## Background
A small maker of field robots supplies university groups and survey contractors who map paths, parks and campuses. They need a mobile mapping robot: a self-driven outdoor wheeled base with a sensor mast and a place for the user's laptop.

## Goals
- Carry a 16-line spinning lidar: 103 mm in diameter, on a 1/4-20 thread and two 4 mm pins 88.9 mm apart. It needs a clear view all round, to 15 degrees above and below level.
- Carry two 29 mm square cameras, at least 170 mm apart, and a satellite antenna with open sky.
- Keep lidar and cameras aligned to each other when the base is serviced or the sensors come off.
- Take 10 kg of payload on top.
- Drive at 1.5 m/s. Climb 10 degrees loaded, and park there without power.
- Keep every wheel on the ground where one side of the path stands 25 mm higher.
- Stop within 1 m in an emergency, then lose drive power while the laptop keeps logging.
- Roll by hand when dead.
- Run four hours on a charge, with 140 W as the base's average draw. The laptop uses its own mains adapter.
- Change the battery without tools.

## Constraints
- At most 700 mm wide, 850 mm long and 1,000 mm high, to pass gates and fit a van.
- At most 70 kg without payload.
- At least 90 mm of ground clearance under the body.
- Base body to IP33. The user's equipment works in dry weather only.
- 50 robots a year, at a middle price: cost matters, but field reliability comes first.
- The maker has an ordinary assembly and machine shop. Its suppliers offer castings, mouldings, extrusions, sheet work, machining, welding, printing, woodwork, circuit boards and coatings.

The designer's answer:

## What the path does to the robot
I size for the limit: 70 kg plus 10 kg, 785 N.

- Climbing 10 degrees takes 785 × sin 10° = 136 N. Soft ground adds about 5% of the weight, 39 N. Together: 175 N.
- I place the mass centre about 150 mm behind the drive axle and 310 mm up. The rear wheels then carry about 400 N when climbing forwards with the payload. Tripled for kerbs, that is 1.2 kN.
- A drive wheel carries about 330 N when braking downhill, so I take 1 kN.

## Four wheels, three supports

| Layout | At the limit | Verdict |
|---|---|---|
| Four driven wheels, skid steering | Turning scrub 0.7 × 785 × 0.43 / 2 = 118 N m; over a 516 mm track, 38 N m a side | More than the 30 N m peak of one such motor a side, and slip spoils odometry |
| Two driven wheels, two casters bolted to the frame | Four stiff supports | A 25 mm step unloads a drive wheel |
| Two driven wheels, one middle caster | Its 133 mm swing fills the middle of the rear | Blocks the battery's way out |
| Two driven wheels, two casters on a rocking beam | Three supports until the beam's stops | Chosen |

The casters stand 340 mm apart. The beam rocks 5 degrees each way, so they follow a step of 340 × tan 5° = 30 mm.

## Drives that leave no room for a coupling
The tyres are 330 mm. A 200 W motor gives 0.64 N m at 3,000 rpm. Through 30:1 that is 19 N m before losses, and I rate it at 15. Two wheels then push 2 × 15 / 0.165 = 182 N against the 175 N needed. The wheels could reach 1.73 m/s and are limited to 1.5.

The side plates stand 396 mm apart inside. Each gearmotor, with brake and encoder, fills its half from 3 mm to its flange at 189 mm, which leaves 9 mm to the plate. A rigidly mounted motor with a coupling doesn't fit, and without a coupling it would fight the axle's bearings. So the reducer rides on the axle's end. Only a 5 mm steel arm, held in rubber 140 mm away, stops it turning: 30 N m / 0.14 m = 214 N at peak.

Two 6204 bearings, 24 mm between centres, sit in a housing that reaches into the wheel. The wheel's middle lies 18 mm outside the outer bearing. With 1 kN down and 200 N sideways at the tyre, the 20 mm axle sees 18 + 33 = 51 N m there, or 65 MPa.

## Frame
Posts and cross tubes are 20 mm square steel. The top rails are 20 × 40 mm and run back to a 40 × 60 mm bridge that carries the beam. Half of 1.2 kN, 245 mm behind the rear cross tube with the casters trailing, bends each rail to about 70 MPa. The drive plates sit on welded bosses, faced in one plane after welding, and hang on two dowels while they are bolted.

## A head that stays calibrated
Two 18 mm steel posts lift the head 320 mm above the deck. Tripled gravity on its 3 kg gives 35 N m, about 30 MPa in the posts, as long as their M10 studs stay tight. Lidar riser, lid, box, base and camera brackets are dowelled, each pair of pins meeting a hole and a slot. Once its leads are freed, the head comes off as one after four screws. The cameras stand outside the 160 mm box, which puts them 189 mm apart.

On the lidar's cap the satellite antenna would have the whole sky, but its lead would cross the window and shade about 3 degrees. So it stands on a 100 mm post at the shelf's rear. Its far corner is 515 mm from the lidar's axis, where the lowest ray passes at 860 − 515 × tan 15° = 722 mm; the antenna's top is at 697 mm.

The electronics could sit under a lift-off deck, but that deck carries the mast and shelf. They ride in a drawer that comes out forwards instead.

## Two supplies
The traction battery holds 25.6 V × 25 Ah = 640 Wh. Four hours at 140 W take 560 Wh. The laptop, cameras and other USB sensors want about 40 W, 160 Wh more, which doesn't fit. A bought 250 Wh power station on the shelf feeds them, the laptop through its own adapter, so a stop of the base never reaches them. The lidar runs from the base's logic supply, which an emergency stop leaves on.

## Stopping without lifting the tail
Braking unloads the casters. At 55 kg they lift at about 55 × 9.81 × 150 / 310 = 260 N; at 61 kg it would be 290 N. The driver therefore caps rearward push at 18 N m a wheel, 218 N, on a 55 kg robot. On a 70 kg one with its payload, that cap would stretch a stop downhill to about 1.1 m. So each robot's cap is set by its weighed mass, as the lifting force rises with it: at 70 kg to 18 × 70 / 55 = 23 N m a wheel, 279 N. An emergency stop is a ramp of 1.5 m/s²; after 1.2 s the safety relay removes drive power. Spring brakes park the robot with 2 × 0.5 × 30 / 0.165 = 182 N, or 145 N at their lowest setting. One pull handle with 22 mm of travel opens both.

## Pieces at fifty a year
No piece repays a mould or die.

| Pieces | Material | Process |
|---|---|---|
| Frame tubes, bosses | S235 | Sawn, drilled, welded, powder-coated |
| Hangers, torque arms | S235 | Laser-cut |
| Drive plates, deck, head plate, antenna plate | 6061-T6 | Laser-cut; plate fits milled |
| Bearing housings, caps, rims, antenna post | 6061-T6 | Turned; rim windows milled |
| Axles, hubs | C45 | Turned, keyways cut |
| Caster beam, riser, lid | 6061-T6 | Milled |
| Shell, skirts, floor, tray, drawer | 5052-H32, 2 mm | Laser-cut; folded or rolled where not flat |
| Fender noses | PA12 | Powder-printed |
| Mast posts | 11SMnPb30 | Turned |
| Shelf | Plywood | Routed |

Folding asks for constant thickness and relief at the corners; printing suits the noses' facets. Bought: gearmotors, tyres, casters, bearings, battery, driver, safety relay, contactor, sensors and power station.

## Leads, rain and access
Frame leads end in four plugs at the drawer's front; those to the deck have service loops. Gaskets lie under the panels and shell, sponge strips close the long slits, and a membrane covers the vents. The battery slides out backwards behind a door with four thumb screws.

## Order of building
1. Weld, machine and coat the frame; fit rivet nuts and dowels.
2. Set each brake to 0.4 to 0.5 N m, build each drive on its plate and bolt it on from outside.
3. Fit floor, tray, rear panel and caster beam.
4. Fit skirts and front shell, then the drawer, service panel and deck.
5. Fit mast, noses, wheels, head, shelf with its antenna, and battery.
6. Weigh the robot and set the driver's push cap to match.

## Against the brief

| Target | Verdict |
|---|---|
| Lidar view | Met with the laptop's lid leant back as drawn, about 40 mm below the lowest ray; upright it would cut the ray, 773 against 759 mm, so the lid needs a stop; the antenna stays 25 mm below the ray, and no lead crosses the window |
| Cameras 170 mm apart | Met: 189 mm |
| Open sky | Missed in part: the lidar's top stands 195 mm above the antenna and 435 mm away, so the head hides about 2% of the sky, up to 24 degrees, and the laptop's lid about 1% more, up to 12 degrees. All above is open; reception to be tested, and the buyer still to be asked whether this will do |
| Alignment kept | Met when the head comes off as one or the lidar comes off its pins; missed for a camera taken off its bracket, which needs a new calibration until the bracket gets dowels or a ledge for it. It must come off with the bracket, whose screws are reached inside the box once the dowelled lid is lifted. The head's four mounting screws have play, so its place on the robot needs checking after refitting |
| 10 kg payload | Met for a load up to 168 mm high, as it sits under the shelf: about 13 MPa in the deck, 39 when tripled, against a yield of 240 |
| 1.5 m/s | Met |
| Climb 10 degrees | Torque met for short climbs, 2 × 30 / 0.165 = 364 N at peak against 175 N. Long ones aren't shown: the rated 182 N is 4% over a sum with guessed drag, so drag and motor heat must be measured; it needs a grip of 0.46, to be tested on wet grass |
| Park on 10 degrees | Brake torque met, at least 145 against 136 N; nose up it needs a grip of 0.36, or about 0.48 with the casters swung forward, to be tested on wet grass |
| 25 mm step | Met: 30 mm |
| Stop in 1 m | Met by the sum while powered, to be tested: at 80 kg downhill the push cap allows (279 − 136) / 80 = 1.8 m/s², more than the ramp's 1.5, which takes 0.75 m. That leaves 0.25 / 1.5 = 0.17 s to react, and needs a grip of 256 / 660 = 0.39 |
| Laptop logs on | Met |
| Rolls by hand | Both brakes open by hand; effort not shown: 39 N on soft ground plus the gears' drag, to be measured |
| Four hours | Base met with a new, full battery, 4.6 h, and to be tested with an aged one: under 560 / 640 = 88% of capacity it misses and must be replaced; upper equipment to be tested, as a steady 100 W would empty it in 2.5 h; above 250 / 4 = 62 W it needs a larger station |
| Battery without tools | Met on level ground with the casters straight; it passes 3 mm under the beam, which a 340 × 3 / 115 = 9 mm step between the casters uses up, so rough ground needs a slimmer beam |
| Size | Met: 745 long, 892 high, 578 wide over the drive tyres and about 620 over the mains cord's loop and a caster swung outward |
| 70 kg | Met by estimate, 55 kg; to be weighed |
| 90 mm clearance | Met: 103 mm under the screw heads |
| IP33 | To be tested |
| Middle price | Not costed; quotes are needed before release |

Two risks remain. If the supply fails, brakes 20% strong plus gear friction would give about 270 N, more than the 260 N at which the casters of a 55 kg robot lift. So the brakes are adjustable and each is set to 0.4 to 0.5 N m: at most 270 / 1.2 = 225 N, and still 2 × 0.4 × 30 / 0.165 = 145 N to park. Downhill at 80 kg that slows it by only (145 − 136) / 80 = 0.11 m/s², about 10 m before gear friction, so a lower downhill speed or a setting by weighed mass must be worked out. With the shelf empty the casters lift sooner, so a supply cut at 1.5 m/s must be tested that way. The mast's first bending mode, about 20 to 30 Hz, may blur images on gravel; if a trial shows it, the posts need a brace.

design.py (build123d, millimetres) builds the pieces and their assembly, and ends with product, the parts list, where each made piece names the folder of its shop programs. Its other words: bodies: what moves as one, the first standing still; joins: how the copies of a body hold; joints: a tree, each at 0 in the pose drawn; stops: copies that meet at the end of a range; couples: gears, screws, belts and cables; rolls: how it runs on the floor; cables: drawn only; order: each copy with the way it comes from, and how far; show: about six seconds of the product at work; along: threaded on before the wire is fixed; carries: the load of its use; yearly: how many are made in a year; spec: the ratings, loads, sizes and flows of such a product; drives: what moves each axis; tools: tool points with their payload; tolerances: datums, sizes and fits that matter, by piece. Part 1 of 4:

FILE: design.py
"""Mobile mapping robot: a differential-drive base with rear casters, a sensor mast and an equipment shelf.

x runs along the drive axle, y toward the casters, z up; the robot drives toward -y."""

import math

from build123d import *


CUT = Mode.SUBTRACT
LOW = (Align.CENTER, Align.CENTER, Align.MIN)
SIDES = (1, -1)
pitch = {3: 0.5, 4: 0.7, 5: 0.8, 6: 1.0, 8: 1.25, 10: 1.5, 12: 1.75, 16: 2.0}
tap_drill = {3: 2.5, 4: 3.3, 5: 4.2, 6: 5.0, 8: 6.8, 10: 8.5}
clear = {3: 3.4, 4: 4.5, 5: 5.5, 6: 6.6, 8: 9.0, 10: 10.5, 16: 16.5}
clinch_hole = {3: 4.2, 4: 5.4, 5: 6.4}
sink_d = {4: 9.0, 5: 11.2}  # ISO 10642 heads
lead_in = 0.3


def corners(x, y, at=(0, 0)):
    return [(at[0] + i * x, at[1] + j * y) for j in SIDES for i in SIDES]


def pair(x, y):
    return [(x, y), (-x, y)]


def bolt_circle(d, count, start=0):
    return [(d / 2 * math.cos(a), d / 2 * math.sin(a)) for a in (math.radians(start + 360 * k / count) for k in range(count))]


# Main sizes
tyre_d, tyre_w, wheel_x = 330, 62, 258
axle_z = tyre_d / 2
sheet_t, bend_r = 2, 2
front_y, tub_r, belly_z = -78, 25, 106
deck_z, deck_t = 390, 5
deck_top = deck_z + deck_t

# Welded frame of steel tube
tube, tube_wall, tube_r, rail_h, end_cap_t = 20, 2, 3, 40, 2
frame_x, frame_front, frame_mid, frame_rear = 184, -42, 70, 230
frame_y0, frame_y1 = frame_front - tube / 2, frame_rear + tube / 2
frame_z, middle_z = belly_z + sheet_t, 258
rail_x, rail_top = 216, deck_z - sheet_t
upright_l = deck_z - tube - frame_z
low_cross_l, low_rail_l, top_cross_l = 2 * frame_x - tube, frame_rear - frame_front - tube, 2 * rail_x - tube
caster_y, bridge_w, bridge_h, bridge_l = 430, 40, 60, 2 * rail_x + tube
bridge_z = rail_top - bridge_h
rail_y0, rail_y1 = frame_y0 + end_cap_t, caster_y - bridge_w / 2
plate_screw_z, plate_pin_z, door_screw_z, rear_screw_z = (205, 332), 299, (150, 235), (280, 318)
floor_screw_x, tray_screw_x, gear_screw_x = 120, 150, 130
rivet_nut_d, rivet_nut_l, rivet_nut_thread = 7, 17, 15.5  # closed-end nuts keep the tubes dry
# Tapped bosses are welded through both walls of their tubes, so that no screw clamps a thin wall or a coat
plate_boss_d, mast_boss_d, boss_play, boss_thread_depth = 12, 15, 0.2, 13
# They are sawn long and faced on the welded frame: the plate bosses of a side in one plane, clear of their 2 mm beads;
# the mast bosses, whose upper weld lies in a countersink, flush with their tube
boss_stock, boss_proud, boss_tail, weld_sink_d = 1.5, 4, 3, 17.8
plate_boss_l, mast_boss_l = boss_proud + tube + boss_tail, tube + boss_tail
plate_pin, plate_pin_hole, plate_pin_slot = (6, 32), 6.05, 7.5
press_grip = 0.02  # of a dowel in its reamed hole
steel_t, hanger_w, hanger_lap, hanger_r, pivot_z, pivot_d, pivot_hole = 5, 100, 40, 20, 256, 16, 16.2

# Drive plate and gearmotor
plate_x, plate_t, plate_z1 = frame_x + tube / 2 + boss_proud, 10, rail_top - rail_h - 1
pilot_d, reducer_w, reducer_flange, motor_d = 50, 60, 8, 58  # 60 mm square reducer flange with a 50 mm pilot
reducer_holes, housing_holes, cap_holes = bolt_circle(70, 4, 45), bolt_circle(84, 4), bolt_circle(58, 4, 45)
# The gearmotor rides on the axle's end, held by a key and a set screw. Only a torque arm in rubber ties it to the plate, so it follows the axle
arm_t, arm_gap, arm_l, arm_w, arm_eye, arm_pilot = 5, 4, 140, 26, 34, pilot_d + 0.3
arm_bush, arm_bush_squeeze, arm_sleeve = (28, 20, 12), 0.5, (12, 8.4, arm_t + 2 * arm_gap)  # flange, neck and bore; outside, bore and length
flange_x, set_screw_x, set_screw_l = plate_x - arm_gap - arm_t, plate_x - arm_gap / 2, 5
encoder_x, brake_x, motor_x, reducer_x, ratio = 3, 21, 47, 121, 30
shell_screws = [(-35, 240), (-35, 310)]
resistor_at, resistor_pitch = (110, 215), 62
resistor_screws = [(resistor_at[0] + s * resistor_pitch / 2, resistor_at[1]) for s in SIDES]

# Hand release: one Bowden cable draws the levers of both brakes together
brake_d, lever_x, lever_l, lever_swing, release_stroke, release_d, release_at = 56, brake_x + 10, 78, 8, 22, 12, (-145, 305)

# Axle and its bearings, as distances from the robot's middle
bearing_bore, bearing_d, bearing_w, spacer_l, spacer_d = 20, 47, 14, 10, 28  # 6204
shaft_grip = 0.01  # middle of k6; the standing outer rings slide in H7, so the bearings keep their play
housing_x = plate_x + plate_t
housing_d, housing_flange_d, housing_flange_t, housing_spigot, shoulder_d = 70, 100, 7, 5, 41
inner_bearing_x = housing_x + 1
outer_bearing_x = inner_bearing_x + bearing_w + spacer_l
hub_x = outer_bearing_x + bearing_w + spacer_l
# A wave washer under the cap preloads both bearings with 200 N. The toleranced lengths leave it 0.8 to 1.5 of room; it is 2.7 high when free and solid at 0.7
wave_size, wave_room, wave_bite, waves = (46.5, 38, 0.7), 1, 0.1, 3
cap_t, cap_spigot, seal_d, seal_w = 6, 1.5, 40, 5  # shaft seal 28 x 40 x 5
cap_x = outer_bearing_x + bearing_w + wave_room + cap_spigot
hub_d, hub_t, hub_l, hub_pilot = 90, 9, 22, 40
hub_washer = (30, 8.4, 4)  # outside, bore and thickness; hardened, as it bridges the hub's bore under the end screw
axle_x0, collar_x, collar_d, drive_end_d, axle_x1 = 166, 202, 27, 14, hub_x + hub_l - 1
drive_key, hub_key = (5, 22, 180, 3), (6, 18, 267, 3.5)  # DIN 6885: width, length, middle, depth in the shaft
hub_keyway_to = 12.8
wheel_holes = bolt_circle(70, 4, 45)  # four M8 on a 70 mm circle

# Split rim with five spokes; bead seat for 8 inch tyres
bead_d, rim_d, rim_w, rim_lip, rim_bore = 203, 222, 54, 4, 196
rim_back = hub_x + hub_t - wheel_x
rim_web, rim_recess_d, rim_step = 8, 94, 2
spokes, spoke_w, window_r, window_corner, spoke_angle = 5, 14, 57, 9, -60
rim_holes, barrel_bore, barrel_t = bolt_circle(178, spokes), 166, 5
tread_blocks = 44
bead_squeeze = 1.5  # the rim halves clamp each bead by this much, which carries the torque

# Casters; the left one mirrors the right
caster_x, caster_d, caster_w, trail = 170, 175, 45, 45
caster_z = caster_d / 2
beam_w, beam_h, bush_d, bush_l, buffer_x, buffer_d, buffer_h, rock = 37, 40, 18, 12, 125, 30, 40, 5
caster_top = pivot_z - beam_h / 2
race_d, race_t, stud_d, stud_l, fork_gap, fork_t, fork_r = 78, 8, 16, 65, 54, 4, 15

# Body shell
shell_gap = 0.5  # to each drive plate; the rolled corners spring this far as the tabs are screwed home
tub_x = housing_x + shell_gap + sheet_t
skirt_x, skirt_front, arch_r, arch_foot, skirt_leg, skirt_z, skirt_corner, skirt_bend = 288, -34, 180, 120, 200, 320, 50, 4
skirt_path = [(skirt_x, skirt_front), (skirt_x, 270), (268, 390), (170, 555), (1, 555)]
mudguard_w = skirt_x - sheet_t - housing_x - 1
tab_y, tab_z = -25, (218, 320)
panel_x, ledge_z, panel_gap, flange_y = 170, 236, 0.5, -53
gasket_t, gasket_gap, gasket_w, strip_w = 3, 2, 8, 6  # foam, squeezed by a third
panel_z, shell_top = ledge_z + gasket_gap, deck_z - gasket_gap  # the bodies of the panel nuts stop the squeeze
strip_y = (front_y + sheet_t + bend_r + strip_w / 2, flange_y - strip_w / 2)  # of the gaskets above and below the service panel
pilot_pin_d, pilot_pin_hole = 6, 6.5  # self-clinching pilot pins; their flush heads aren't drawn
ledge_pins, ledge_pin_l = pair(130, -65), 8  # the service panel stands on these and tilts out at its top
shell_gasket_t, shell_gasket_squeeze = 5, 1.5
# A sponge P-strip shuts each upright edge of the service panel against a jamb, and each top rail against its drive plate
bulb_d, bulb_squeeze, strip_tail, panel_seal_l = 8, 2, (7, 1.5), shell_top - panel_z - 2 * sheet_t
ledge_relief, jamb_size, jamb_z = 1, (15, 20, 2), ledge_z - 10  # the jamb's weld fills the relief beside the ledge
flat_gasket_t, flat_gasket_gap = 1, 0.85  # rubber, under the control plate and the connector cover
control_back = front_y - flat_gasket_gap
control_y = control_back - sheet_t
vent_at, vent_size = pair(48, 214), (46, 14)
screen_size = (160, 26, 1)
cover_z, cover_size, cover_opening = 168, (142, 22), (118, 14)
cover_screws = corners(65, 5, (0, cover_z))
badge_z, badge_size = 357, (88, 22, 1)
control_at, control_size, control_opening = (116, 317), (93, 128), (75, 106)
control_screws = corners(41, 58, control_at)
stop_at, switch_at, gauge_at, charge_at = (134, 311), (134, 351), (93, 335), (98, 274)
button_hole, gauge_size, charge_size, charge_pitch = 22.3, (18, 42), (17, 10), 25  # IEC 60947 22 mm buttons; XT60 panel socket
button_notch = (3.2, 13)  # IEC 60947 keyway against turning: width, and reach from the middle
nose_tip = (221, -95, 350)
nose_screws = [(248, -48), (222, -64)]
rear_y, rear_w, rear_top, rear_seam = frame_y1 + gasket_gap, 2 * (rail_x - tube / 2 - 1), deck_z - 4, 1
# The battery's fuse and isolator sit on the rear panel, off the drawer
main_switch_at, main_switch_size, main_fuse_at, main_fuse_size, main_pole_pitch = (105, 330), (48, 42), (155, 330), (24, 72, 24), 26
main_fuse_screws = [(main_fuse_at[0], main_fuse_at[1] + s * 30) for s in SIDES]

# Deck
deck_half = [(253, -78), (skirt_x, -57), (skirt_x, 270), (268, 390), (234, 580)]
rail_screw_y = [30 + 80 * k for k in range(6)]
rail_screws = [(s * rail_x, y) for s in SIDES for y in rail_screw_y]
cross_screws, panel_screws = pair(196, frame_front), [(x, -62) for x in (-123, -41, 41, 123)]
payload_holes = [(x, y) for x in (-75, -25, 25, 75) for y in (350, 400, 500)]  # M5 on a 50 mm grid, less the row over the caster bridge
deck_glands, gland_d, gland_pitch = [(-132, 190), (-104, 190)], 12, 1.5  # M12 x 1.5 cable glands
grommet_hole, grommet_bore = 22, 16
aerial_at, aerial_hole, aerial_base_h, aerial_l = (-184, 85), 6.5, 16, 50  # SMA bulkhead

# Battery. It slides in from behind, between the casters and the tray's guides, up to the tray's front lip
battery_size, pad_t, strap_y, strap_w, strap_t = (230, 160, 100), 3, (110, 185), 25, 1.5
tray_x, tray_y0, tray_y1, tray_lip, tray_z = 162, 52, 238, 24, frame_z + tube
guide_x, guide_y, guide_relief = battery_size[0] / 2 + 1.5 + sheet_t, (88, 212), 3
battery_y, battery_z = tray_y0 + sheet_t + battery_size[1] / 2, tray_z + sheet_t + pad_t
socket_at, socket_size, plug_l, plug_nose, plug_pitch = (40, 38), (18, 36), 34, (12, 30, 12), 16
battery_socket = (socket_at[0], battery_y + (battery_size[1] + socket_size[0]) / 2, battery_z + socket_at[1])

# Electronics. Their plate is a drawer in two channels, which carry it, guide it onto its pins and keep it from tipping.
# It comes out through the service panel's opening after two screws and the four plugs at its front
runner_size, runner_play, runner_l = (20, 15, 2), 1, 284
gear_x, gear_z, gear_y0, gear_y1, gear_flange, gear_lip = 165, middle_z + tube / 2 + runner_size[2], frame_y0 - sheet_t, 234, 14, 22
runner_x = gear_x + runner_play + runner_size[2]
gear_back, gear_pins, gear_pin_l, gear_pin_hole = (240, 30), pair(90, 287), 20, 10
gear_top = gear_z + sheet_t
driver_at, fuse_at, diode_at, contactor_at, din_at, receiver_at, board_at = (-20, 60), (114, 15), (114, 52), (114, 92), (61, 170), (-128, 70), (-96, 165)
driver_screws = corners(73, 40, driver_at)
driver_row, drive_plug_x, drive_plug, drive_plug_nose = 40, 30, (52, 12, 12), (46, 8, 6)
power_socket_at, power_socket_size = (32, -19), (36, socket_size[1], socket_size[0])
signal_socket_at, signal_socket_size, signal_plug_l, signal_nose = (-70, -19), (24, 28, 14), 22, (8, 22, 8)
power_socket_screws, signal_socket_screws = ([(x, y + s * (size[1] / 2 + 6)) for s in SIDES] for (x, y), size in ((power_socket_at, power_socket_size), (signal_socket_at, signal_socket_size)))
contactor_screws = [(contactor_at[0] + s * 28, contactor_at[1]) for s in SIDES]
fuse_screws = [(fuse_at[0] + s * 36, fuse_at[1]) for s in SIDES]
diode_screws = [(diode_at[0] + s * 26, diode_at[1]) for s in SIDES]
din_l, din_screws = 196, [(din_at[0] + s * 92, din_at[1]) for s in SIDES]
regulator_x, relay_x, relay_row, converter_x = -8, 28, 33, 64
terminal_x, terminal_ways, terminal_pitch, terminal_row = 115, 8, 8, 14
board_size, board_holes, standoff_l = (110, 72, 1.6), corners(50, 31), 10
board_plugs = {"supply": (41, 30), "host": (-32, 30), "CAN": (49, 0), "radio": (-49, 6), "charger": (-49, -8), "link": (-35, -30), "stop": (-19, -30),
               "contactor": (-4, -30), "left brake": (10, -30), "right brake": (24, -30)}
board_screws = [(board_at[0] + x, board_at[1] + y) for x, y in board_holes]

# Mast and sensor head
post_d, post_l, post_at = 18, 320, pair(50, frame_front)
post_stud, post_flats = (10, 24), (16, 4, 16)  # M10 stud; spanner flats: across, height above the deck, length
tie_z, tie_size, tied_d = (540, 590), (4.5, 1.2), 6
head_y, head_z = 2, deck_top + post_l
head_size, box_w, box_wall, box_r, box_h, lid_t = (184, 164, 5), 160, 4, 2, 70, 5
base_z, base_t, base_screws = head_z + head_size[2], 3, corners(86, 72)
head_window = ((0, 22), (120, 76))
box_z = base_z + base_t
lid_z = box_z + box_h
lid_screws, lid_spigot, lid_spigot_r, lid_pocket, lid_pocket_r = corners(68, 68), 4, 4, 116, 12
riser_w, riser_t, riser_r, riser_d, riser_h, riser_screws = 106, 4, 6, 100, 22, corners(45, 45)
riser_pocket, lidar_pins = (70, 16), pair(44.45, 0)  # 16-line lidar base: 1/4-20 thread and two pins 88.9 apart
riser_window, riser_window_angles = (24, 38, 14), (45, 135, 225, 315)  # width, inner radius, depth
# Base, box, lid, riser and brackets are dowelled to each other: the head stays calibrated, and comes off the mast as one.
# Each pair of dowels meets a reamed hole and a slot that points at it, so their pitches needn't agree
head_pin, head_pin_depth, box_pins, riser_pins, pin_play = (2, 8), 5.5, [(50, 78), (-60, 78)], [(y, x) for x, y in lidar_pins], 0.02
head_pin_proud, pin_seat_depth, slot_play = head_pin[1] - head_pin_depth, 3, 1.5
riser_z = lid_z + lid_t
lidar_z, lidar_d, lidar_h = riser_z + riser_h, 103, 72
camera_y, camera_z, camera_w, camera_l = -47, 774, 29, 42
camera_x = (box_w + camera_w) / 2  # the box's wall is each camera's locating edge
bracket_w, bracket_t, bracket_l, bracket_pitch = 30, 6, 36, 22
bracket_top = camera_z - camera_w / 2
bracket_screw_z = bracket_top - 19
bracket_pins = [(camera_y + s * 14, bracket_top - 26) for s in SIDES]
imu_screws, trigger_at, head_grommet = pair(24, 0), (15, 48), (-45, 45)
trigger_screws = [(trigger_at[0] + s * 27, trigger_at[1]) for s in SIDES]

# Shelf and what it carries
shelf_size, shelf_y, shelf_r, mat_t, leg_d, leg_l = (490, 380, 15), 340, 25, 2, 14, 168
mat_hole = 13  # over each shelf screw
leg_at = corners(224, 168, (0, shelf_y))
shelf_z = deck_top + leg_l
shelf_top = shelf_z + shelf_size[2] + mat_t
# The satellite antenna stands on a post beside the laptop, its top 25 mm below the lidar's lowest ray; its plate is cut from the deck's sheet
antenna_at, antenna_size, antenna_post_l = (-190, 450), (48, 40, 14), 100
antenna_z = shelf_top - mat_t + antenna_post_l + deck_t
power_at, power_size = (197, 232), (90, 145, 100)
laptop_y, laptop_size, laptop_open = 345, (290, 185), 56
strip_at, strip_size = (72, 29), (194, 52, 32)


# Sketches that many pieces use

def front(y):
    """A plane across the robot, with x and z as its axes, looking forward."""
    return Plane.XZ.offset(-y)


def level(z):
    return Plane.XY.offset(z)


def circles(plane, spots, d):
    with BuildSketch(plane) as sketch:
        with Locations(*spots):
            Circle(d / 2)
    return sketch.sketch


def pads(plane, spots, w, h, r=0):
    with BuildSketch(plane) as sketch:
        with Locations(*spots):
            RectangleRounded(w, h, r) if r else Rectangle(w, h)
    return sketch.sketch


def slots(plane, spots, length, width, rotation=0):
    with BuildSketch(plane) as sketch:
        with Locations(*spots):
            SlotOverall(length, width, rotation=rotation)
    return sketch.sketch


def half_section(*points):
    """The section of a round piece, as (radius, height) corners."""
    with BuildSketch(Plane.XZ) as sketch:
        with BuildLine():
            Polyline(*points, close=True)
        make_face()
    return sketch.sketch


def inset(path, t):
    """The same path, t to its left."""
    ways = [(Vector(*b) - Vector(*a)).normalized() for a, b in zip(path, path[1:])]
    lefts = [Vector(-w.Y, w.X) for w in ways]
    mitres = [(a + b) / (1 + a.dot(b)) for a, b in zip([lefts[0], *lefts], [*lefts, lefts[-1]])]
    return [(x + t * m.X, y + t * m.Y) for (x, y), m in zip(path, mitres)]


def bent_section(plane, path, r=bend_r):
    """Sheet whose outer face follows a path of left turns, with inside radius r."""
    inner = inset(path, sheet_t)
    with BuildSketch(plane) as sketch:
        Polygon(*path, *inner[::-1], align=None)
        for side, radius in ((inner, r), (path, r + sheet_t)):
            fillet([sketch.vertices().sort_by_distance((x, y, 0))[0] for x, y in side[1:-1]], radius)
    return sketch.sketch


def tube_section(plane, w=tube, h=tube, wall=tube_wall, r=tube_r):
    with BuildSketch(plane) as sketch:
        RectangleRounded(w, h, r)
        RectangleRounded(w - 2 * wall, h - 2 * wall, r - wall, mode=CUT) if r > wall else Rectangle(w - 2 * wall, h - 2 * wall, mode=CUT)
    return sketch.sketch


def blind_thread(plane, spots, d, depth):
    """A tapped hole against the plane's normal, drilled three pitches deeper."""
    extrude(circles(plane, spots, d), -depth, mode=CUT)
    extrude(circles(plane, spots, tap_drill[d]), -depth - 3 * pitch[d], mode=CUT)


def countersink(plane, spots, d, depth):
    with Locations(*[plane * Pos(*spot) for spot in spots]):
        CounterSinkHole(clear[d] / 2, sink_d[d] / 2, depth, counter_sink_angle=90)


def pin_slot(plane, pins, d):
    """The slot for the second of two dowels, along their line."""
    (x0, y0), (x1, y1) = pins
    return slots(plane, [(x1, y1)], d + slot_play, d + pin_play, math.degrees(math.atan2(y1 - y0, x1 - x0)))


def pin_seats(plane, pins, d, depth):
    """A hole and a slot for two dowels, along the plane's normal."""
    extrude(circles(plane, pins[:1], d + pin_play), depth, mode=CUT)
    extrude(pin_slot(plane, pins, d), depth, mode=CUT)


def mouths(part, d):
    """The edges of a piece's bores of one diameter."""
    return part.edges().filter_by(lambda edge: edge.geom_type == GeomType.CIRCLE and abs(edge.radius - d / 2) < 0.001)


def ring(outer, bore, height, z=0):
    with BuildPart() as part:
        extrude(circles(level(z), [(0, 0)], outer), height)
        extrude(circles(level(z), [(0, 0)], bore), height, mode=CUT)
    return part.part


# Frame

boss_spots, pin_spots = [(0, z - frame_z) for z in plate_screw_z], [(0, plate_pin_z - frame_z)]
upright_nut_spots = [(0, z - frame_z) for z in door_screw_z + rear_screw_z]


def make_upright():
    with BuildPart() as part:
        extrude(tube_section(Plane.XY), upright_l)
        extrude(circles(Plane.YZ, boss_spots, plate_boss_d + boss_play), tube, both=True, mode=CUT)
        extrude(circles(Plane.YZ, pin_spots, plate_pin[0] - press_grip), tube, both=True, mode=CUT)
        extrude(circles(Plane.XZ, upright_nut_spots, rivet_nut_d), -tube, mode=CUT)
    return part.part


def make_plate_boss():
    with BuildPart() as part:
        extrude(circles(Plane.XY, [(0, 0)], plate_boss_d), -plate_boss_l)
        blind_thread(Plane.XY, [(0, 0)], 6, boss_thread_depth)
    return part.part


def make_mast_boss():
    return ring(mast_boss_d, post_stud[0], mast_boss_l, -mast_boss_l)


def make_lower_cross_tube():
    with BuildPart() as part:
        extrude(tube_section(Plane.YZ), low_cross_l / 2, both=True)
        extrude(circles(Plane.XY, pair(floor_screw_x, 0), rivet_nut_d), -tube, mode=CUT)
        extrude(circles(Plane.XY, pair(tray_screw_x, 0), rivet_nut_d), tube, mode=CUT)
    return part.part


def make_middle_cross_tube():
    with BuildPart() as part:
        extrude(tube_section(Plane.YZ), low_cross_l / 2, both=True)
        extrude(circles(Plane.XZ, pair(gear_screw_x, 0), rivet_nut_d), tube, mode=CUT)
    return part.part


def make_lower_rail():
    with BuildPart() as part:
        extrude(tube_section(Plane.XZ), low_rail_l / 2, both=True)
        extrude(circles(Plane.XY, [(0, 0)], rivet_nut_d), -tube, mode=CUT)
    return part.part


def make_top_cross_tube():
    with BuildPart() as part:
        extrude(tube_section(Plane.YZ), top_cross_l / 2, both=True)
        extrude(circles(Plane.XY, [(x, 0) for x, _ in cross_screws], rivet_nut_d), tube, mode=CUT)
        with Locations(*[(x, 0, tube / 2) for x, _ in post_at]):
            CounterSinkHole((mast_boss_d + boss_play) / 2, weld_sink_d / 2, tube, counter_sink_angle=90)
    return part.part


def make_runner():
    height, leg, wall = runner_size
    with BuildPart() as part:
        extrude(pads(Plane.XZ, [(leg / 2, 0)], leg, height), runner_l / 2, both=True)
        extrude(pads(Plane.XZ, [(leg / 2 + wall, 0)], leg, height - 2 * wall), runner_l / 2, both=True, mode=CUT)
    return part.part


rail_nut_spots, bridge_nut_spots = [(0, y) for y in rail_screw_y if y < rail_y1], pair(rail_x, rail_screw_y[-1] - caster_y)


def make_top_rail():
    with BuildPart() as part:
        extrude(tube_section(front(rail_y0), tube, rail_h), rail_y0 - rail_y1)
        extrude(circles(Plane.XY, rail_nut_spots, rivet_nut_d), rail_h, mode=CUT)
    return part.part


def make_caster_bridge():
    with BuildPart() as part:
        extrude(tube_section(Plane.YZ, bridge_w, bridge_h), bridge_l / 2, both=True)
        extrude(circles(Plane.XY, bridge_nut_spots, rivet_nut_d), bridge_h, mode=CUT)
    return part.part


def end_cap(w, h):
    """A push-in cap for a tube's end; its ribs aren't drawn"""
    with BuildPart() as part:
        extrude(pads(Plane.XY, [(0, 0)], w, h, tube_r), end_cap_t)
        extrude(pads(Plane.XY, [(0, 0)], w - 2 * tube_wall + 0.06, h - 2 * tube_wall + 0.06, tube_r - tube_wall), -6)
        extrude(pads(Plane.XY, [(0, 0)], w - 4 * tube_wall, h - 4 * tube_wall), -6, mode=CUT)
    return part.part


def make_hanger():
    rise = bridge_z - pivot_z
    with BuildPart() as part:
        with BuildSketch():
            with Locations((0, rise + hanger_lap / 2)):
                RectangleRounded(hanger_w, hanger_lap, steel_t)
            Circle(hanger_r)
            with BuildLine():
                foot = (hanger_r * math.cos(math.radians(20)), -hanger_r * math.sin(math.radians(20)))
                Polyline(foot, (hanger_w / 2, rise + steel_t), (-hanger_w / 2, rise + steel_t), (-foot[0], foot[1]), close=True)
            make_face()
            Circle(pivot_hole / 2, mode=CUT)
        extrude(amount=steel_t)
    return part.part


# Drive

plate_threads = {
    8: [*housing_holes, (arm_l, 0)],
    4: [(y, z - axle_z) for y, z in shell_screws + resistor_screws],
}
plate_screws = [(y, z) for y in (frame_front, frame_rear) for z in plate_screw_z]
plate_clear_holes = [(y, z - axle_z) for y, z in plate_screws]
plate_pin_spots = [(y, plate_pin_z - axle_z) for y in (frame_front, frame_rear)]
pilot_lead = 0.5  # chamfer at both mouths: the housing enters the right plate from one face, the left plate from the other


def make_drive_plate():
    with BuildPart() as part:
        middle = ((frame_y0 + frame_y1) / 2, (frame_z + plate_z1) / 2 - axle_z)
        extrude(pads(Plane.XY, [middle], frame_y1 - frame_y0, plate_z1 - frame_z, 2), plate_t)
        extrude(circles(Plane.XY, [(0, 0)], pilot_d), plate_t, mode=CUT)
        chamfer(mouths(part, pilot_d), pilot_lead)
        for d, spots in plate_threads.items():
            extrude(circles(Plane.XY, spots, d), plate_t, mode=CUT)
        extrude(circles(Plane.XY, plate_clear_holes, clear[6]), plate_t, mode=CUT)
        # the plate hangs on two dowels of the frame, by a hole and a slot
        extrude(circles(Plane.XY, plate_pin_spots[:1], plate_pin_hole), plate_t, mode=CUT)
        extrude(slots(Plane.XY, plate_pin_spots[1:], plate_pin_slot, plate_pin_hole), plate_t, mode=CUT)
    return part.part


def make_torque_arm():
    with BuildPart() as part:
        with BuildSketch() as outline:
            RectangleRounded(reducer_w, reducer_w, 4)
            Rectangle(arm_l, arm_w, align=(Align.MIN, Align.CENTER))
            with Locations((arm_l, 0)):
                Circle(arm_eye / 2)
            fillet(outline.vertices().filter_by(lambda v: abs(abs(v.Y) - arm_w / 2) < 0.001), 10)
            Circle(arm_pilot / 2, mode=CUT)
            with Locations(*reducer_holes):
                Circle(2.5, mode=CUT)
            with Locations((arm_l, 0)):
                Circle(arm_bush[1] / 2, mode=CUT)
        extrude(amount=arm_t)
    return part.part


def make_torque_bush():
    """One half of the rubber mount; its flange is drawn as it is before the screw squeezes it."""
    (flange, neck, bore), high = arm_bush, arm_gap + arm_bush_squeeze
    with BuildPart() as part:
        revolve(half_section((bore / 2, high), (flange / 2, high), (flange / 2, 0), (neck / 2, 0), (neck / 2, -arm_t / 2), (bore / 2, -arm_t / 2)), Axis.Z)
    return part.part


def stepped(*steps, lead=0.5):
    """A turned outline from its free end inward, from (diameter, from, to) steps, each with a chamfer where it starts."""
    points = []
    for d, start, end in steps:
        points += [(d / 2 - lead, start), (d / 2, start + math.copysign(abs(lead), end - start)), (d / 2, end)]
    return points


housing_front = stepped((housing_d, cap_x, housing_x + housing_flange_t), (housing_flange_d, housing_x + housing_flange_t, housing_x))
housing_back = stepped((pilot_d - 0.03, housing_x - housing_spigot, housing_x))
housing_bore = stepped((bearing_d, cap_x, inner_bearing_x), (shoulder_d, inner_bearing_x, housing_x - housing_spigot), lead=-0.5)
cap_thread_depth = 10


def make_bearing_housing():
    with BuildPart() as part:
        revolve(half_section(*housing_front, *housing_back[::-1], *housing_bore[::-1]), Axis.Z)
        extrude(circles(level(housing_x), housing_holes, clear[8]), housing_flange_t, mode=CUT)
        blind_thread(level(cap_x), cap_holes, 4, cap_thread_depth)
    return part.part


cap_front = stepped((housing_d, cap_x + cap_t, cap_x))
cap_back = stepped((bearing_d - 0.1, cap_x - cap_spigot, cap_x), lead=0.3)
cap_bore = stepped((seal_d, cap_x + cap_t, cap_x + cap_t - seal_w), (seal_d - 5, cap_x + cap_t - seal_w, cap_x - cap_spigot), lead=-0.5)


def make_seal_cap():
    with BuildPart() as part:
        revolve(half_section(*cap_front, *cap_back[::-1], *cap_bore[::-1]), Axis.Z)
        countersink(level(cap_x + cap_t), cap_holes, 4, cap_t + 1)
    return part.part


def make_wave_washer():
    """Drawn a little into the cap and the bearing's outer ring, which it presses apart."""
    outer, bore, t = wave_size
    rise, steps = wave_room + 2 * wave_bite - t, 8 * waves
    heights = [rise * (1 - math.cos(2 * math.pi * waves * k / steps)) / 2 - wave_bite for k in range(steps)]
    rims = [Edge.make_spline([Vector(x, y, z) for (x, y), z in zip(bolt_circle(d, steps), heights)], periodic=True) for d in (outer, bore)]
    with BuildPart() as part:
        extrude(Face.make_surface_from_curves(*rims), t, dir=(0, 0, 1))
    return part.part


seat_end, seat_r = outer_bearing_x + bearing_w, (bearing_bore + shaft_grip) / 2
axle_front = [*stepped((bearing_bore - 0.04, axle_x1, seat_end + 0.5)), (seat_r, seat_end), (seat_r, inner_bearing_x), *stepped((collar_d, inner_bearing_x, collar_x))]
axle_back = stepped((drive_end_d - 0.03, axle_x0, collar_x))
axle_thread_depth = 18


def make_axle():
    with BuildPart() as part:
        revolve(half_section((0, axle_x1), *axle_front, *axle_back[::-1], (0, axle_x0)), Axis.Z)
        for d, (w, length, middle, depth) in ((drive_end_d, drive_key), (bearing_bore, hub_key)):
            extrude(slots(Plane.YZ.offset(d / 2 - depth), [(0, middle)], length, w, 90), w, mode=CUT)
        blind_thread(level(axle_x1), [(0, 0)], 8, axle_thread_depth)
    return part.part


hub_front = stepped((hub_pilot - 0.05, hub_x + hub_l, hub_x + hub_t), (hub_d, hub_x + hub_t, hub_x))
hub_bore = [*stepped((bearing_bore, hub_x + hub_l, hub_x + 0.5), lead=-0.5), (bearing_bore / 2 + 0.5, hub_x)]


def make_hub():
    with BuildPart() as part:
        revolve(half_section(*hub_front, *hub_bore[::-1]), Axis.Z)
        extrude(circles(level(hub_x), wheel_holes, 8), hub_t, mode=CUT)
        extrude(pads(level(hub_x), [(hub_keyway_to / 2, 0)], hub_keyway_to, hub_key[0]), hub_l, mode=CUT)
    return part.part


axle_spacer = (spacer_d, bearing_bore + 0.05, spacer_l)  # outside diameter, bore and length


def make_axle_spacer():
    outer, bore, length = axle_spacer
    with BuildPart() as part:
        revolve(half_section(*stepped((outer, length, 0), lead=0.3), (bore / 2, 0), (bore / 2, length)), Axis.Z)
    return part.part


rim_face = rim_w / 2
rim_outer_back = [*stepped((rim_bore - 0.1, rim_back, rim_back + rim_step), lead=0.3), (bead_d / 2, rim_back + rim_step), (bead_d / 2, rim_face - rim_lip), *stepped((rim_d, rim_face - rim_lip, rim_face - 1), lead=1)]
rim_outer_front = [(rim_d / 2 - 1, rim_face), (rim_d / 2, rim_face - 1)]
rim_recess = [(rim_recess_d / 2 + 1, rim_face), (rim_recess_d / 2, rim_face - 1), (rim_recess_d / 2, rim_back + rim_web), (hub_pilot / 2, rim_back + rim_web)]
rim_pilot = stepped((hub_pilot, rim_back, rim_back + rim_web), lead=-0.5)
rim_thread_depth = 11


def rim_windows():
    with BuildSketch() as sketch:
        Circle(rim_bore / 2 - 1.5)
        Circle(window_r, mode=CUT)
        with PolarLocations(rim_d / 2, spokes):
            Rectangle(rim_d, spoke_w, mode=CUT)
        fillet(sketch.vertices(), window_corner)
    return sketch.sketch


def make_rim():
    with BuildPart() as part:
        revolve(half_section(*rim_outer_back, rim_outer_front[0], *rim_recess, *rim_pilot[-2::-1]), Axis.Z)
        extrude(rim_windows(), rim_w, mode=CUT)
        extrude(circles(Plane.XY, wheel_holes, clear[8]), rim_w, mode=CUT)
        blind_thread(Plane((0, 0, rim_back), x_dir=(1, 0, 0), z_dir=(0, 0, -1)), rim_holes, 5, rim_thread_depth)
    return part.part


barrel_front = [*stepped((bead_d, rim_back + rim_step, rim_lip - rim_face)), *stepped((rim_d, rim_lip - rim_face, 1 - rim_face), lead=1)]
barrel_back = [(rim_d / 2 - 1, -rim_face), (rim_d / 2, 1 - rim_face)]
barrel_seat = [*stepped((rim_bore, rim_back + rim_step, rim_back), lead=-0.5), (barrel_bore / 2, rim_back), (barrel_bore / 2, rim_back - barrel_t)]
barrel_inside = [(rim_bore / 2 + 1, -rim_face), (rim_bore / 2, 1 - rim_face), (rim_bore / 2, rim_back - barrel_t), (barrel_bore / 2, rim_back - barrel_t)]


def make_rim_barrel():
    with BuildPart() as part:
        revolve(half_section(*barrel_front, barrel_back[0], *barrel_inside[:-1], *barrel_seat[::-1]), Axis.Z)
        extrude(circles(level(rim_back), rim_holes, clear[5]), -barrel_t, mode=CUT)
    return part.part


def make_tyre():
    r, bead, seat, shoulder = tyre_d / 2, rim_face - rim_lip + bead_squeeze, (bead_d - bead_squeeze) / 2, 140
    with BuildPart() as part:
        with BuildSketch(Plane.XZ):
            with BuildLine():
                Polyline((rim_d / 2 + 0.5, bead), (seat, bead), (seat, -bead), (rim_d / 2 + 0.5, -bead))
                for s in SIDES:
                    ThreePointArc((rim_d / 2 + 0.5, s * bead), (131, s * tyre_w / 2), (156, s * 22))
                ThreePointArc((156, 22), (r, 0), (156, -22))
            make_face()
            with Locations((r + 1.5, 0), (r - 1, 12), (r - 1, -12)):
                Rectangle(9, 2.5, mode=CUT)
        revolve(axis=Axis.Z)
        for s in SIDES:
            with BuildSketch(level(s * 15)):
                with PolarLocations(shoulder + 24, tread_blocks, start_angle=s * 90 / tread_blocks):
                    Rectangle(18, 6)
            extrude(amount=s * 20, mode=CUT)
    return part.part


# The gearmotor is one bought unit; its planets, ring gear and windings aren't drawn

output_d, motor_socket_x = 25, motor_x + 39


def make_reducer_case():
    with BuildPart() as part:
        extrude(pads(level(flange_x - reducer_flange), [(0, 0)], reducer_w, reducer_w, 4), reducer_flange)
        revolve(half_section((7, reducer_x), (motor_d / 2, reducer_x), (motor_d / 2, flange_x), (pilot_d / 2 - 0.02, flange_x), (pilot_d / 2 - 0.02, flange_x + 3), (7, flange_x + 3)), Axis.Z)
        extrude(circles(level(reducer_x + 4), [(0, 0)], 48), 33.6, mode=CUT)
        extrude(circles(level(reducer_x + 4), [(0, 0)], output_d + 0.1), 80, mode=CUT)
        extrude(circles(level(flange_x), reducer_holes, clear[5]), -reducer_flange, mode=CUT)
    return part.part


def make_reducer_carrier():
    stages = [(0, 21.2), (6.7, 21.2), (6.7, 4.1), (23, 4.1), (23, 37.5), (output_d / 2, 37.5)]
    with BuildPart() as part:
        revolve(half_section(*[(r, reducer_x + z) for r, z in stages], (output_d / 2, collar_x), (drive_end_d / 2, collar_x), (drive_end_d / 2, axle_x0 - 1), (0, axle_x0 - 1)), Axis.Z)
        extrude(pads(level(axle_x0), [(4.65, 0)], 9.3, drive_key[0]), 40, mode=CUT)
        extrude(circles(Plane.XZ, [(0, set_screw_x)], 5), -output_d, mode=CUT)
    return part.part


def make_reducer_set_screw():
    """Its cup point bears on the axle; a 2.5 mm key reaches it between the torque arm and the drive plate."""
    with BuildPart() as part:
        revolve(half_section((0, 0), (1.25, 0), (2.5, 1.25), (2.5, set_screw_l), (0, set_screw_l)), Axis.Z)
        extrude(hexagon(level(set_screw_l), 2.5), -2, mode=CUT)
    return part.part


def make_motor_housing():
    with BuildPart() as part:
        revolve(half_section((11, motor_x), (motor_d / 2, motor_x), (motor_d / 2, reducer_x), (11, reducer_x), (11, reducer_x - 8), (26, reducer_x - 8), (26, motor_x + 8), (11, motor_x + 8)), Axis.Z)
        extrude(pads(Plane.YZ.offset(motor_d / 2 - 2), [(0, motor_socket_x)], 18, 22, 3), 12)  # socket of the motor lead
    return part.part


def make_motor_rotor():
    start, end = encoder_x + 4, reducer_x + 18
    with BuildPart() as part:
        revolve(half_section((0, start), (4, start), (4, motor_x + 7), (6, motor_x + 7), (6, motor_x + 16), (15, motor_x + 16), (15, reducer_x - 16), (6, reducer_x - 16),
                             (6, reducer_x - 7), (4, reducer_x - 7), (4, end), (0, end)), Axis.Z)
    return part.part


def make_brake():
    with BuildPart() as part:
        revolve(half_section((5, brake_x), (brake_d / 2, brake_x), (brake_d / 2, motor_x), (23, motor_x), (23, motor_x - 6), (5, motor_x - 6)), Axis.Z)
        for s in SIDES:
            extrude(circles(front(s * (brake_d / 2 - 1)), [(0, lever_x)], 5), -s * 4.5)  # pivots of the lever
    return part.part


def make_brake_lever():
    """A yoke that lifts the brake's armature against its springs."""
    inside = brake_d / 2 + 0.5
    with BuildPart() as part:
        with BuildSketch(level(lever_x)):
            with Locations((14, 0)):
                Rectangle(44, 2 * inside + 6)
            with Locations((11, 0)):
                Rectangle(44, 2 * inside, mode=CUT)
        extrude(amount=5, both=True)
        extrude(pads(level(lever_x), [((lever_l + 40) / 2, 0)], lever_l - 28, 12), 2, both=True)
        extrude(circles(Plane.XZ, [(0, lever_x)], 5.1), brake_d, both=True, mode=CUT)
        extrude(circles(level(lever_x), [(lever_l, 0)], 5), 2, both=True, mode=CUT)
    return part.part


def make_release_guide():
    with BuildPart() as part:
        revolve(half_section((3.05, 4), (9, 4), (9, 0), (release_d / 2, 0), (release_d / 2, -45), (1, -45), (1, -11 - release_stroke), (4.5, -11 - release_stroke), (4.5, -6), (3.05, -6)), Axis.Z)
    return part.part


def make_release_handle():
    with BuildPart() as part:
        revolve(half_section((0, 24), (3, 24), (3, -6 - release_stroke), (4.4, -6 - release_stroke), (4.4, -11 - release_stroke), (0, -11 - release_stroke)), Axis.Z)
        extrude(slots(level(22), [(0, 0)], 56, 14), 12)
        extrude(circles(level(34), [(0, 0)], 8), 3)  # button that frees the lock
    return part.part


def make_brake_resistor():
    with BuildPart() as part:
        footed(resistor_screws, resistor_at, 72, 30)
        extrude(pads(level(3), [(0, 0)], 50, 18, 1), 13)
    return part.part


def make_encoder():
    with BuildPart() as part:
        revolve(half_section((0, encoder_x), (22, encoder_x), (22, brake_x), (19, brake_x), (19, encoder_x + 2), (0, encoder_x + 2)), Axis.Z)
    return part.part


def make_key(w, length, *_):
    with BuildPart() as part:
        extrude(slots(Plane.YZ, [(0, 0)], length, w, 90), w)
    return part.part


def make_lip_seal():
    with BuildPart() as part:
        revolve(half_section((seal_d / 2 + 0.12, 0), (seal_d / 2 + 0.12, seal_w), (15, seal_w), (spacer_d / 2 - 0.3, 2), (15.5, 0.5), (16, 3.5), (18.5, 3.5), (18.5, 0)), Axis.Z)
    return part.part


# Casters

buffer_thread_depth = 16


def make_caster_beam():
    with BuildPart() as part:
        extrude(slots(Plane.XY, [(0, 0)], 2 * caster_x + beam_w, beam_w), beam_h / 2, both=True)
        extrude(circles(Plane.XY, pair(caster_x, 0), clear[stud_d]), beam_h, both=True, mode=CUT)
        extrude(circles(Plane.XZ, [(0, 0)], bush_d), beam_w, both=True, mode=CUT)
        chamfer(mouths(part, clear[stud_d]) + mouths(part, bush_d), lead_in)
        blind_thread(level(beam_h / 2), pair(buffer_x, 0), 8, buffer_thread_depth)
    return part.part


# Each caster is one bought unit; the balls of its two swivel races and of its wheel's bearings aren't drawn

race_z = caster_top - race_t - 0.1
crown_z = race_z - fork_t


def make_caster_head():
    with BuildPart() as part:
        upper = [(race_d / 2 - 14, caster_top), (race_d / 2 - 3, caster_top - 4), (race_d / 2 - 3, caster_top - race_t), (12, caster_top - race_t)]
        lower = [(12, crown_z - 0.1), (24, crown_z - 0.1), (24, crown_z - 6), (0, crown_z - 6)]
        revolve(half_section((0, caster_top + stud_l), *stepped((stud_d, caster_top + stud_l, caster_top), lead=1.5), *upper, *lower), Axis.Z)
    return part.part


def make_caster_fork():
    with BuildPart() as part:
        extrude(circles(level(crown_z), [(0, 0)], race_d), fork_t)
        extrude(circles(level(crown_z), [(0, 0)], 24.1), fork_t, mode=CUT)
        for x in (fork_gap / 2, -fork_gap / 2 - fork_t):
            with BuildSketch(Plane.YZ.offset(x)):
                foot = (trail - fork_r * math.cos(math.radians(25)), caster_z - fork_r * math.sin(math.radians(25)))
                Polygon((trail + fork_r, caster_z), (23, crown_z), (-23, crown_z), foot, align=None)
                with Locations((trail, caster_z)):
                    Circle(fork_r)
                    Circle(4, mode=CUT)
            extrude(amount=fork_t)
    return part.part


def make_caster_axle():
    """The axle bolt with its sleeves and locknut."""
    leg, hub = fork_gap / 2, caster_w / 2 + 0.1
    half = [(4, leg + fork_t), (4, leg), (9, leg), (9, hub), (6, hub)]
    with BuildPart() as part:
        revolve(half_section((0, leg + fork_t), *half, *[(r, -z) for r, z in half[::-1]], (0, -leg - fork_t)), Axis.Z)
        for s in SIDES:
            extrude(hexagon(level(s * (leg + fork_t)), 13), s * 6)
    return part.part


def make_caster_hub():
    w = caster_w / 2
    half = [(6.05, w), (17, w), (21, 5), (50, 5), (55, 18), (60, 18)]
    with BuildPart() as part:
        revolve(half_section(*half, *[(r, -z) for r, z in half[::-1]]), Axis.Z)
        with BuildSketch():
            with PolarLocations(36, 5):
                Rectangle(42, 7)
        extrude(amount=15, both=True)
    return part.part


def make_caster_tyre():
    with BuildPart() as part:
        with BuildSketch(Plane.XZ):
            with BuildLine():
                Line((60, 18), (60, -18))
                for s in SIDES:
                    ThreePointArc((60, s * 18), (70, s * caster_w / 2), (81, s * 17))
                ThreePointArc((81, 17), (caster_d / 2, 0), (81, -17))
            make_face()
        revolve(axis=Axis.Z)
    return part.part


def make_bush():
    with BuildPart() as part:
        revolve(half_section((pivot_d / 2 + 0.02, 1), (12, 1), (12, 0), (bush_d / 2 + 0.02, 0), (bush_d / 2 + 0.02, 1 - bush_l), (pivot_d / 2 + 0.02, 1 - bush_l)), Axis.Z)
    return part.part


pivot_grip, pivot_thread = bridge_w + 2 * steel_t, 18  # ISO 7379


def make_pivot_screw():
    with BuildPart() as part:
        revolve(half_section((0, 11), (12, 11), (12, 0), (pivot_d / 2 - 0.02, 0), (pivot_d / 2 - 0.02, -pivot_grip), (6, -pivot_grip), (6, -pivot_grip - pivot_thread), (0, -pivot_grip - pivot_thread)), Axis.Z)
        extrude(hexagon(level(11), 8), -6, mode=CUT)
    return part.part


def make_buffer():
    with BuildPart() as part:
        revolve(half_section((0, buffer_h), (buffer_d / 2, buffer_h), (buffer_d / 2, 0), (4, 0), (4, -13), (0, -13)), Axis.Z)
    return part.part


# Body shell

def make_front_shell():
    ledge_x = panel_x - ledge_relief
    with BuildPart() as part:
        path = [(-tub_x, tab_y), (-tub_x, front_y), (tub_x, front_y), (tub_x, tab_y)]
        extrude(bent_section(level(belly_z), path, tub_r - sheet_t), shell_top - belly_z, dir=(0, 0, 1))
        behind = front(front_y + tub_r)
        extrude(pads(behind, [(0, tab_z[0] / 2)], 3 * tub_x, tab_z[0]), -tub_x, mode=CUT)
        extrude(pads(behind, [(0, tab_z[1] + 50)], 3 * tub_x, 100), -tub_x, mode=CUT)
        # opening for the service panel, with a ledge folded inward
        face = front(front_y)
        extrude(pads(face, [(0, ledge_z + 92)], 2 * panel_x, 200), -sheet_t, mode=CUT)
        extrude(bent_section(Plane.YZ, [(flange_y, ledge_z), (front_y, ledge_z), (front_y, ledge_z - 10)]), ledge_x, both=True)
        extrude(circles(level(ledge_z), ledge_pins, pilot_pin_hole), -sheet_t, mode=CUT)
        extrude(slots(face, vent_at, *vent_size), -sheet_t, mode=CUT)
        extrude(pads(face, [(0, cover_z)], *cover_opening, 3), -sheet_t, mode=CUT)
        extrude(circles(face, cover_screws, clinch_hole[3]), -sheet_t, mode=CUT)
        extrude(circles(Plane.YZ, shell_screws, clear[5]), 2 * tub_x, both=True, mode=CUT)
    return part.part


def make_jamb():
    w, d, wall = jamb_size
    with BuildPart() as part:
        with BuildSketch():
            Polygon((0, 0), (w, 0), (w, wall), (wall, wall), (wall, d), (0, d), align=None)
        extrude(amount=(shell_top - jamb_z) / 2, both=True)
    return part.part


def p_strip(length):
    """The bulb stands on the origin, and the tail's adhesive back runs toward -x."""
    with BuildPart() as part:
        with BuildSketch():
            Circle(bulb_d / 2, align=(Align.CENTER, Align.MIN))
            Rectangle(*strip_tail, align=(Align.MAX, Align.MIN))
        extrude(amount=length / 2, both=True)
    return part.part


def make_service_panel():
    with BuildPart() as part:
        path = [(flange_y, shell_top), (front_y, shell_top), (front_y, panel_z), (flange_y, panel_z)]
        extrude(bent_section(Plane.YZ, path), panel_x - panel_gap, both=True)
        extrude(circles(level(shell_top), panel_screws, clinch_hole[5]), -sheet_t, mode=CUT)
        extrude(circles(level(panel_z), ledge_pins, pilot_pin_d + 1), sheet_t, mode=CUT)
        extrude(pads(front(front_y), [control_at], *control_opening, 4), -sheet_t, mode=CUT)
        extrude(circles(front(front_y), control_screws, clinch_hole[3]), -sheet_t, mode=CUT)
    return part.part


def make_panel_gasket():
    with BuildPart() as part:
        extrude(pads(Plane.XY, [(0, 0)], 2 * (panel_x - panel_gap), strip_w), gasket_t)
    return part.part


def make_shell_gasket():
    with BuildPart() as part:
        extrude(pads(Plane.XY, [(0, 0)], strip_w, shell_top - frame_z), shell_gasket_t)
    return part.part


def flat_gasket(middle, size, opening, screws):
    with BuildPart() as part:
        extrude(pads(Plane.XY, [middle], *size, 2), flat_gasket_t)
        extrude(pads(Plane.XY, [middle], *opening, 3), flat_gasket_t, mode=CUT)
        extrude(circles(Plane.XY, screws, clear[3]), flat_gasket_t, mode=CUT)
    return part.part


def make_control_gasket():
    return flat_gasket(control_at, control_size, control_opening, control_screws)


def make_cover_gasket():
    return flat_gasket((0, cover_z), cover_size, cover_opening, cover_screws)


def make_corner_gasket():
    run = tub_x - tub_r - panel_x + panel_gap
    with BuildPart() as part:
        with BuildSketch():
            Circle(tub_r)
            Circle(tub_r - gasket_w, mode=CUT)
            Rectangle(tub_r, tub_r, align=(Align.MIN, Align.MAX), mode=Mode.INTERSECT)
            with Locations((-run / 2, gasket_w / 2 - tub_r)):
                Rectangle(run, gasket_w)
        extrude(amount=gasket_t / 2, both=True)
    return part.part


charge_screws = [(charge_at[0] + s * charge_pitch / 2, charge_at[1]) for s in SIDES]


def make_control_plate():
    with BuildPart() as part:
        with BuildSketch():
            with Locations(control_at):
                RectangleRounded(*control_size, 2)
            with Locations(*control_screws):
                Circle(clear[3] / 2, mode=CUT)
            with Locations(stop_at, switch_at):
                Circle(button_hole / 2, mode=CUT)
                Rectangle(*button_notch, align=(Align.CENTER, Align.MIN), mode=CUT)
            with Locations(gauge_at):
                RectangleRounded(*gauge_size, 1, mode=CUT)
            with Locations(charge_at):
                RectangleRounded(*charge_size, 1, mode=CUT)
            with Locations(*charge_screws):
                Circle(clear[3] / 2, mode=CUT)
        extrude(amount=sheet_t)
    return part.part


def make_connector_cover():
    with BuildPart() as part:
        extrude(pads(Plane.XY, [(0, cover_z)], *cover_size, 2), sheet_t)
        extrude(circles(Plane.XY, cover_screws, clear[3]), sheet_t, mode=CUT)
    return part.part


def make_name_plate():
    with BuildPart() as part:
        extrude(pads(Plane.XY, [(0, 0)], *badge_size[:2], 2), badge_size[2])
    return part.part


def make_vent_screen():
    with BuildPart() as part:
        extrude(pads(Plane.XY, [(0, 0)], *screen_size[:2], 3), screen_size[2])
    return part.part


def make_right_skirt():
    with BuildPart() as part:
        extrude(bent_section(level(arch_foot), skirt_path, skirt_bend), deck_z - arch_foot, dir=(0, 0, 1))
        with BuildSketch(Plane.YZ):
            with Locations((0, axle_z)):
                Circle(arch_r)
            with Locations((-arch_r / 2, axle_z), (0, 0)):
                Rectangle(arch_r, 2 * arch_r)
            Rectangle(2 * arch_r, 2 * axle_z)
            with Locations((skirt_leg + 250, skirt_z - 200)):
                RectangleRounded(500, 400, skirt_corner)
        extrude(amount=2 * skirt_x, both=True, mode=CUT)
    return part.part


def make_left_skirt():
    with BuildPart() as part:
        add(mirror(make_right_skirt(), Plane.YZ, mode=Mode.PRIVATE))
    return part.part


def make_top_flange():
    edge = inset(skirt_path, sheet_t)
    inner_x, inner_y = rail_x - tube / 2 + 0.5, rail_y1 + bridge_w + 2
    with BuildPart() as part:
        with BuildSketch():
            with BuildLine():
                FilletPolyline(*edge, radius=skirt_bend)
                FilletPolyline(edge[-1], (edge[-1][0], 525), (150, 525), (inner_x, inner_y), (inner_x, skirt_front), edge[0], radius=2)
            make_face()
            with Locations(*[(rail_x, y) for y in rail_screw_y]):
                Circle(clear[6] / 2, mode=CUT)
        extrude(amount=sheet_t / 2, both=True)
    return part.part


def make_mudguard():
    with BuildPart() as part:
        path = [(arch_r + sheet_t, arch_foot - axle_z), (arch_r + sheet_t, arch_r + sheet_t), (skirt_front, arch_r + sheet_t)]
        extrude(bent_section(Plane.YZ, path, arch_r), mudguard_w / 2, both=True)
    return part.part

def make_right_nose():
    low, back = axle_z + arch_r, skirt_front - 0.3
    with BuildPart() as part:
        top = [(200, front_y + 4), (212, front_y), deck_half[0], deck_half[1], (skirt_x, back), (200, back)]
        ConvexPolyhedron([*[(x, y, deck_z) for x, y in top], nose_tip, (skirt_x, -50, low), (skirt_x, back, low), (200, back, 360), (200, front_y + 4, 372)], align=None)
        extrude(pads(level(low - 1), [(0, 0)], 2 * tub_x + 0.6, 0.6 - 2 * front_y, tub_r + 0.3), 60, mode=CUT)
        extrude(pads(level(low - 1), [(rail_x - 5, frame_y0 + 19)], tube + 12, 40), 60, mode=CUT)
        extrude(circles(level(deck_z), nose_screws, 6), -14, mode=CUT)
    return part.part


def make_left_nose():
    with BuildPart() as part:
        add(mirror(make_right_nose(), Plane.YZ, mode=Mode.PRIVATE))
    return part.part


floor_screws = [(s * floor_screw_x, y) for y in (frame_front, frame_rear) for s in SIDES] + pair(frame_x, (frame_front + frame_rear) / 2)
battery_tray_screws = [(s * tray_screw_x, y) for y in (frame_mid, frame_rear) for s in SIDES]
door_screws = [(s * frame_x, z) for z in door_screw_z for s in SIDES]
rear_screws = [(s * frame_x, z) for z in rear_screw_z for s in SIDES]


def make_floor():
    y0, gap = front_y + sheet_t + 0.5, sheet_t + 0.5
    with BuildPart() as part:
        with BuildSketch() as outline:
            with Locations((0, (y0 + frame_y1 - 0.5) / 2)):
                Rectangle(2 * (tub_x - gap), frame_y1 - 0.5 - y0)
            fillet(outline.vertices().group_by(Axis.Y)[0], tub_r - gap)
            with Locations(*floor_screws):
                Circle(clear[6] / 2, mode=CUT)
        extrude(amount=sheet_t)
    return part.part


def rear_outline(low, high, w=rear_w):
    return pads(Plane.XY, [(0, (low + high) / 2)], w, high - low, 3)


def make_battery_door():
    with BuildPart() as part:
        extrude(rear_outline(belly_z, middle_z - rear_seam / 2), sheet_t)
        extrude(circles(Plane.XY, door_screws, clear[6]), sheet_t, mode=CUT)
    return part.part


def make_rear_panel():
    with BuildPart() as part:
        extrude(rear_outline(middle_z + rear_seam / 2, rear_top), sheet_t)
        extrude(circles(Plane.XY, rear_screws, clear[6]), sheet_t, mode=CUT)
        extrude(circles(Plane.XY, gear_pins, pilot_pin_hole), sheet_t, mode=CUT)
        extrude(circles(Plane.XY, [release_at], release_d + 0.3), sheet_t, mode=CUT)
        extrude(circles(Plane.XY, main_fuse_screws, 4), sheet_t, mode=CUT)
        with BuildSketch():
            with Locations(main_switch_at):
                Circle(button_hole / 2)
                Rectangle(*button_notch, align=(Align.CENTER, Align.MIN))
        extrude(amount=sheet_t, mode=CUT)
    return part.part


def make_rear_gasket():
    with BuildPart() as part:
        extrude(rear_outline(frame_z, rear_top, top_cross_l + 1), gasket_t)  # its edges press on the top rails
        for low, high in ((frame_z + tube, middle_z - tube / 2), (middle_z + tube / 2, deck_z - tube)):
            extrude(rear_outline(low, high, low_cross_l), gasket_t, mode=CUT)
        extrude(circles(Plane.XY, door_screws + rear_screws, clear[6]), gasket_t, mode=CUT)
    return part.part


nose_deck_screws = [(s * x, y) for s in SIDES for x, y in nose_screws]
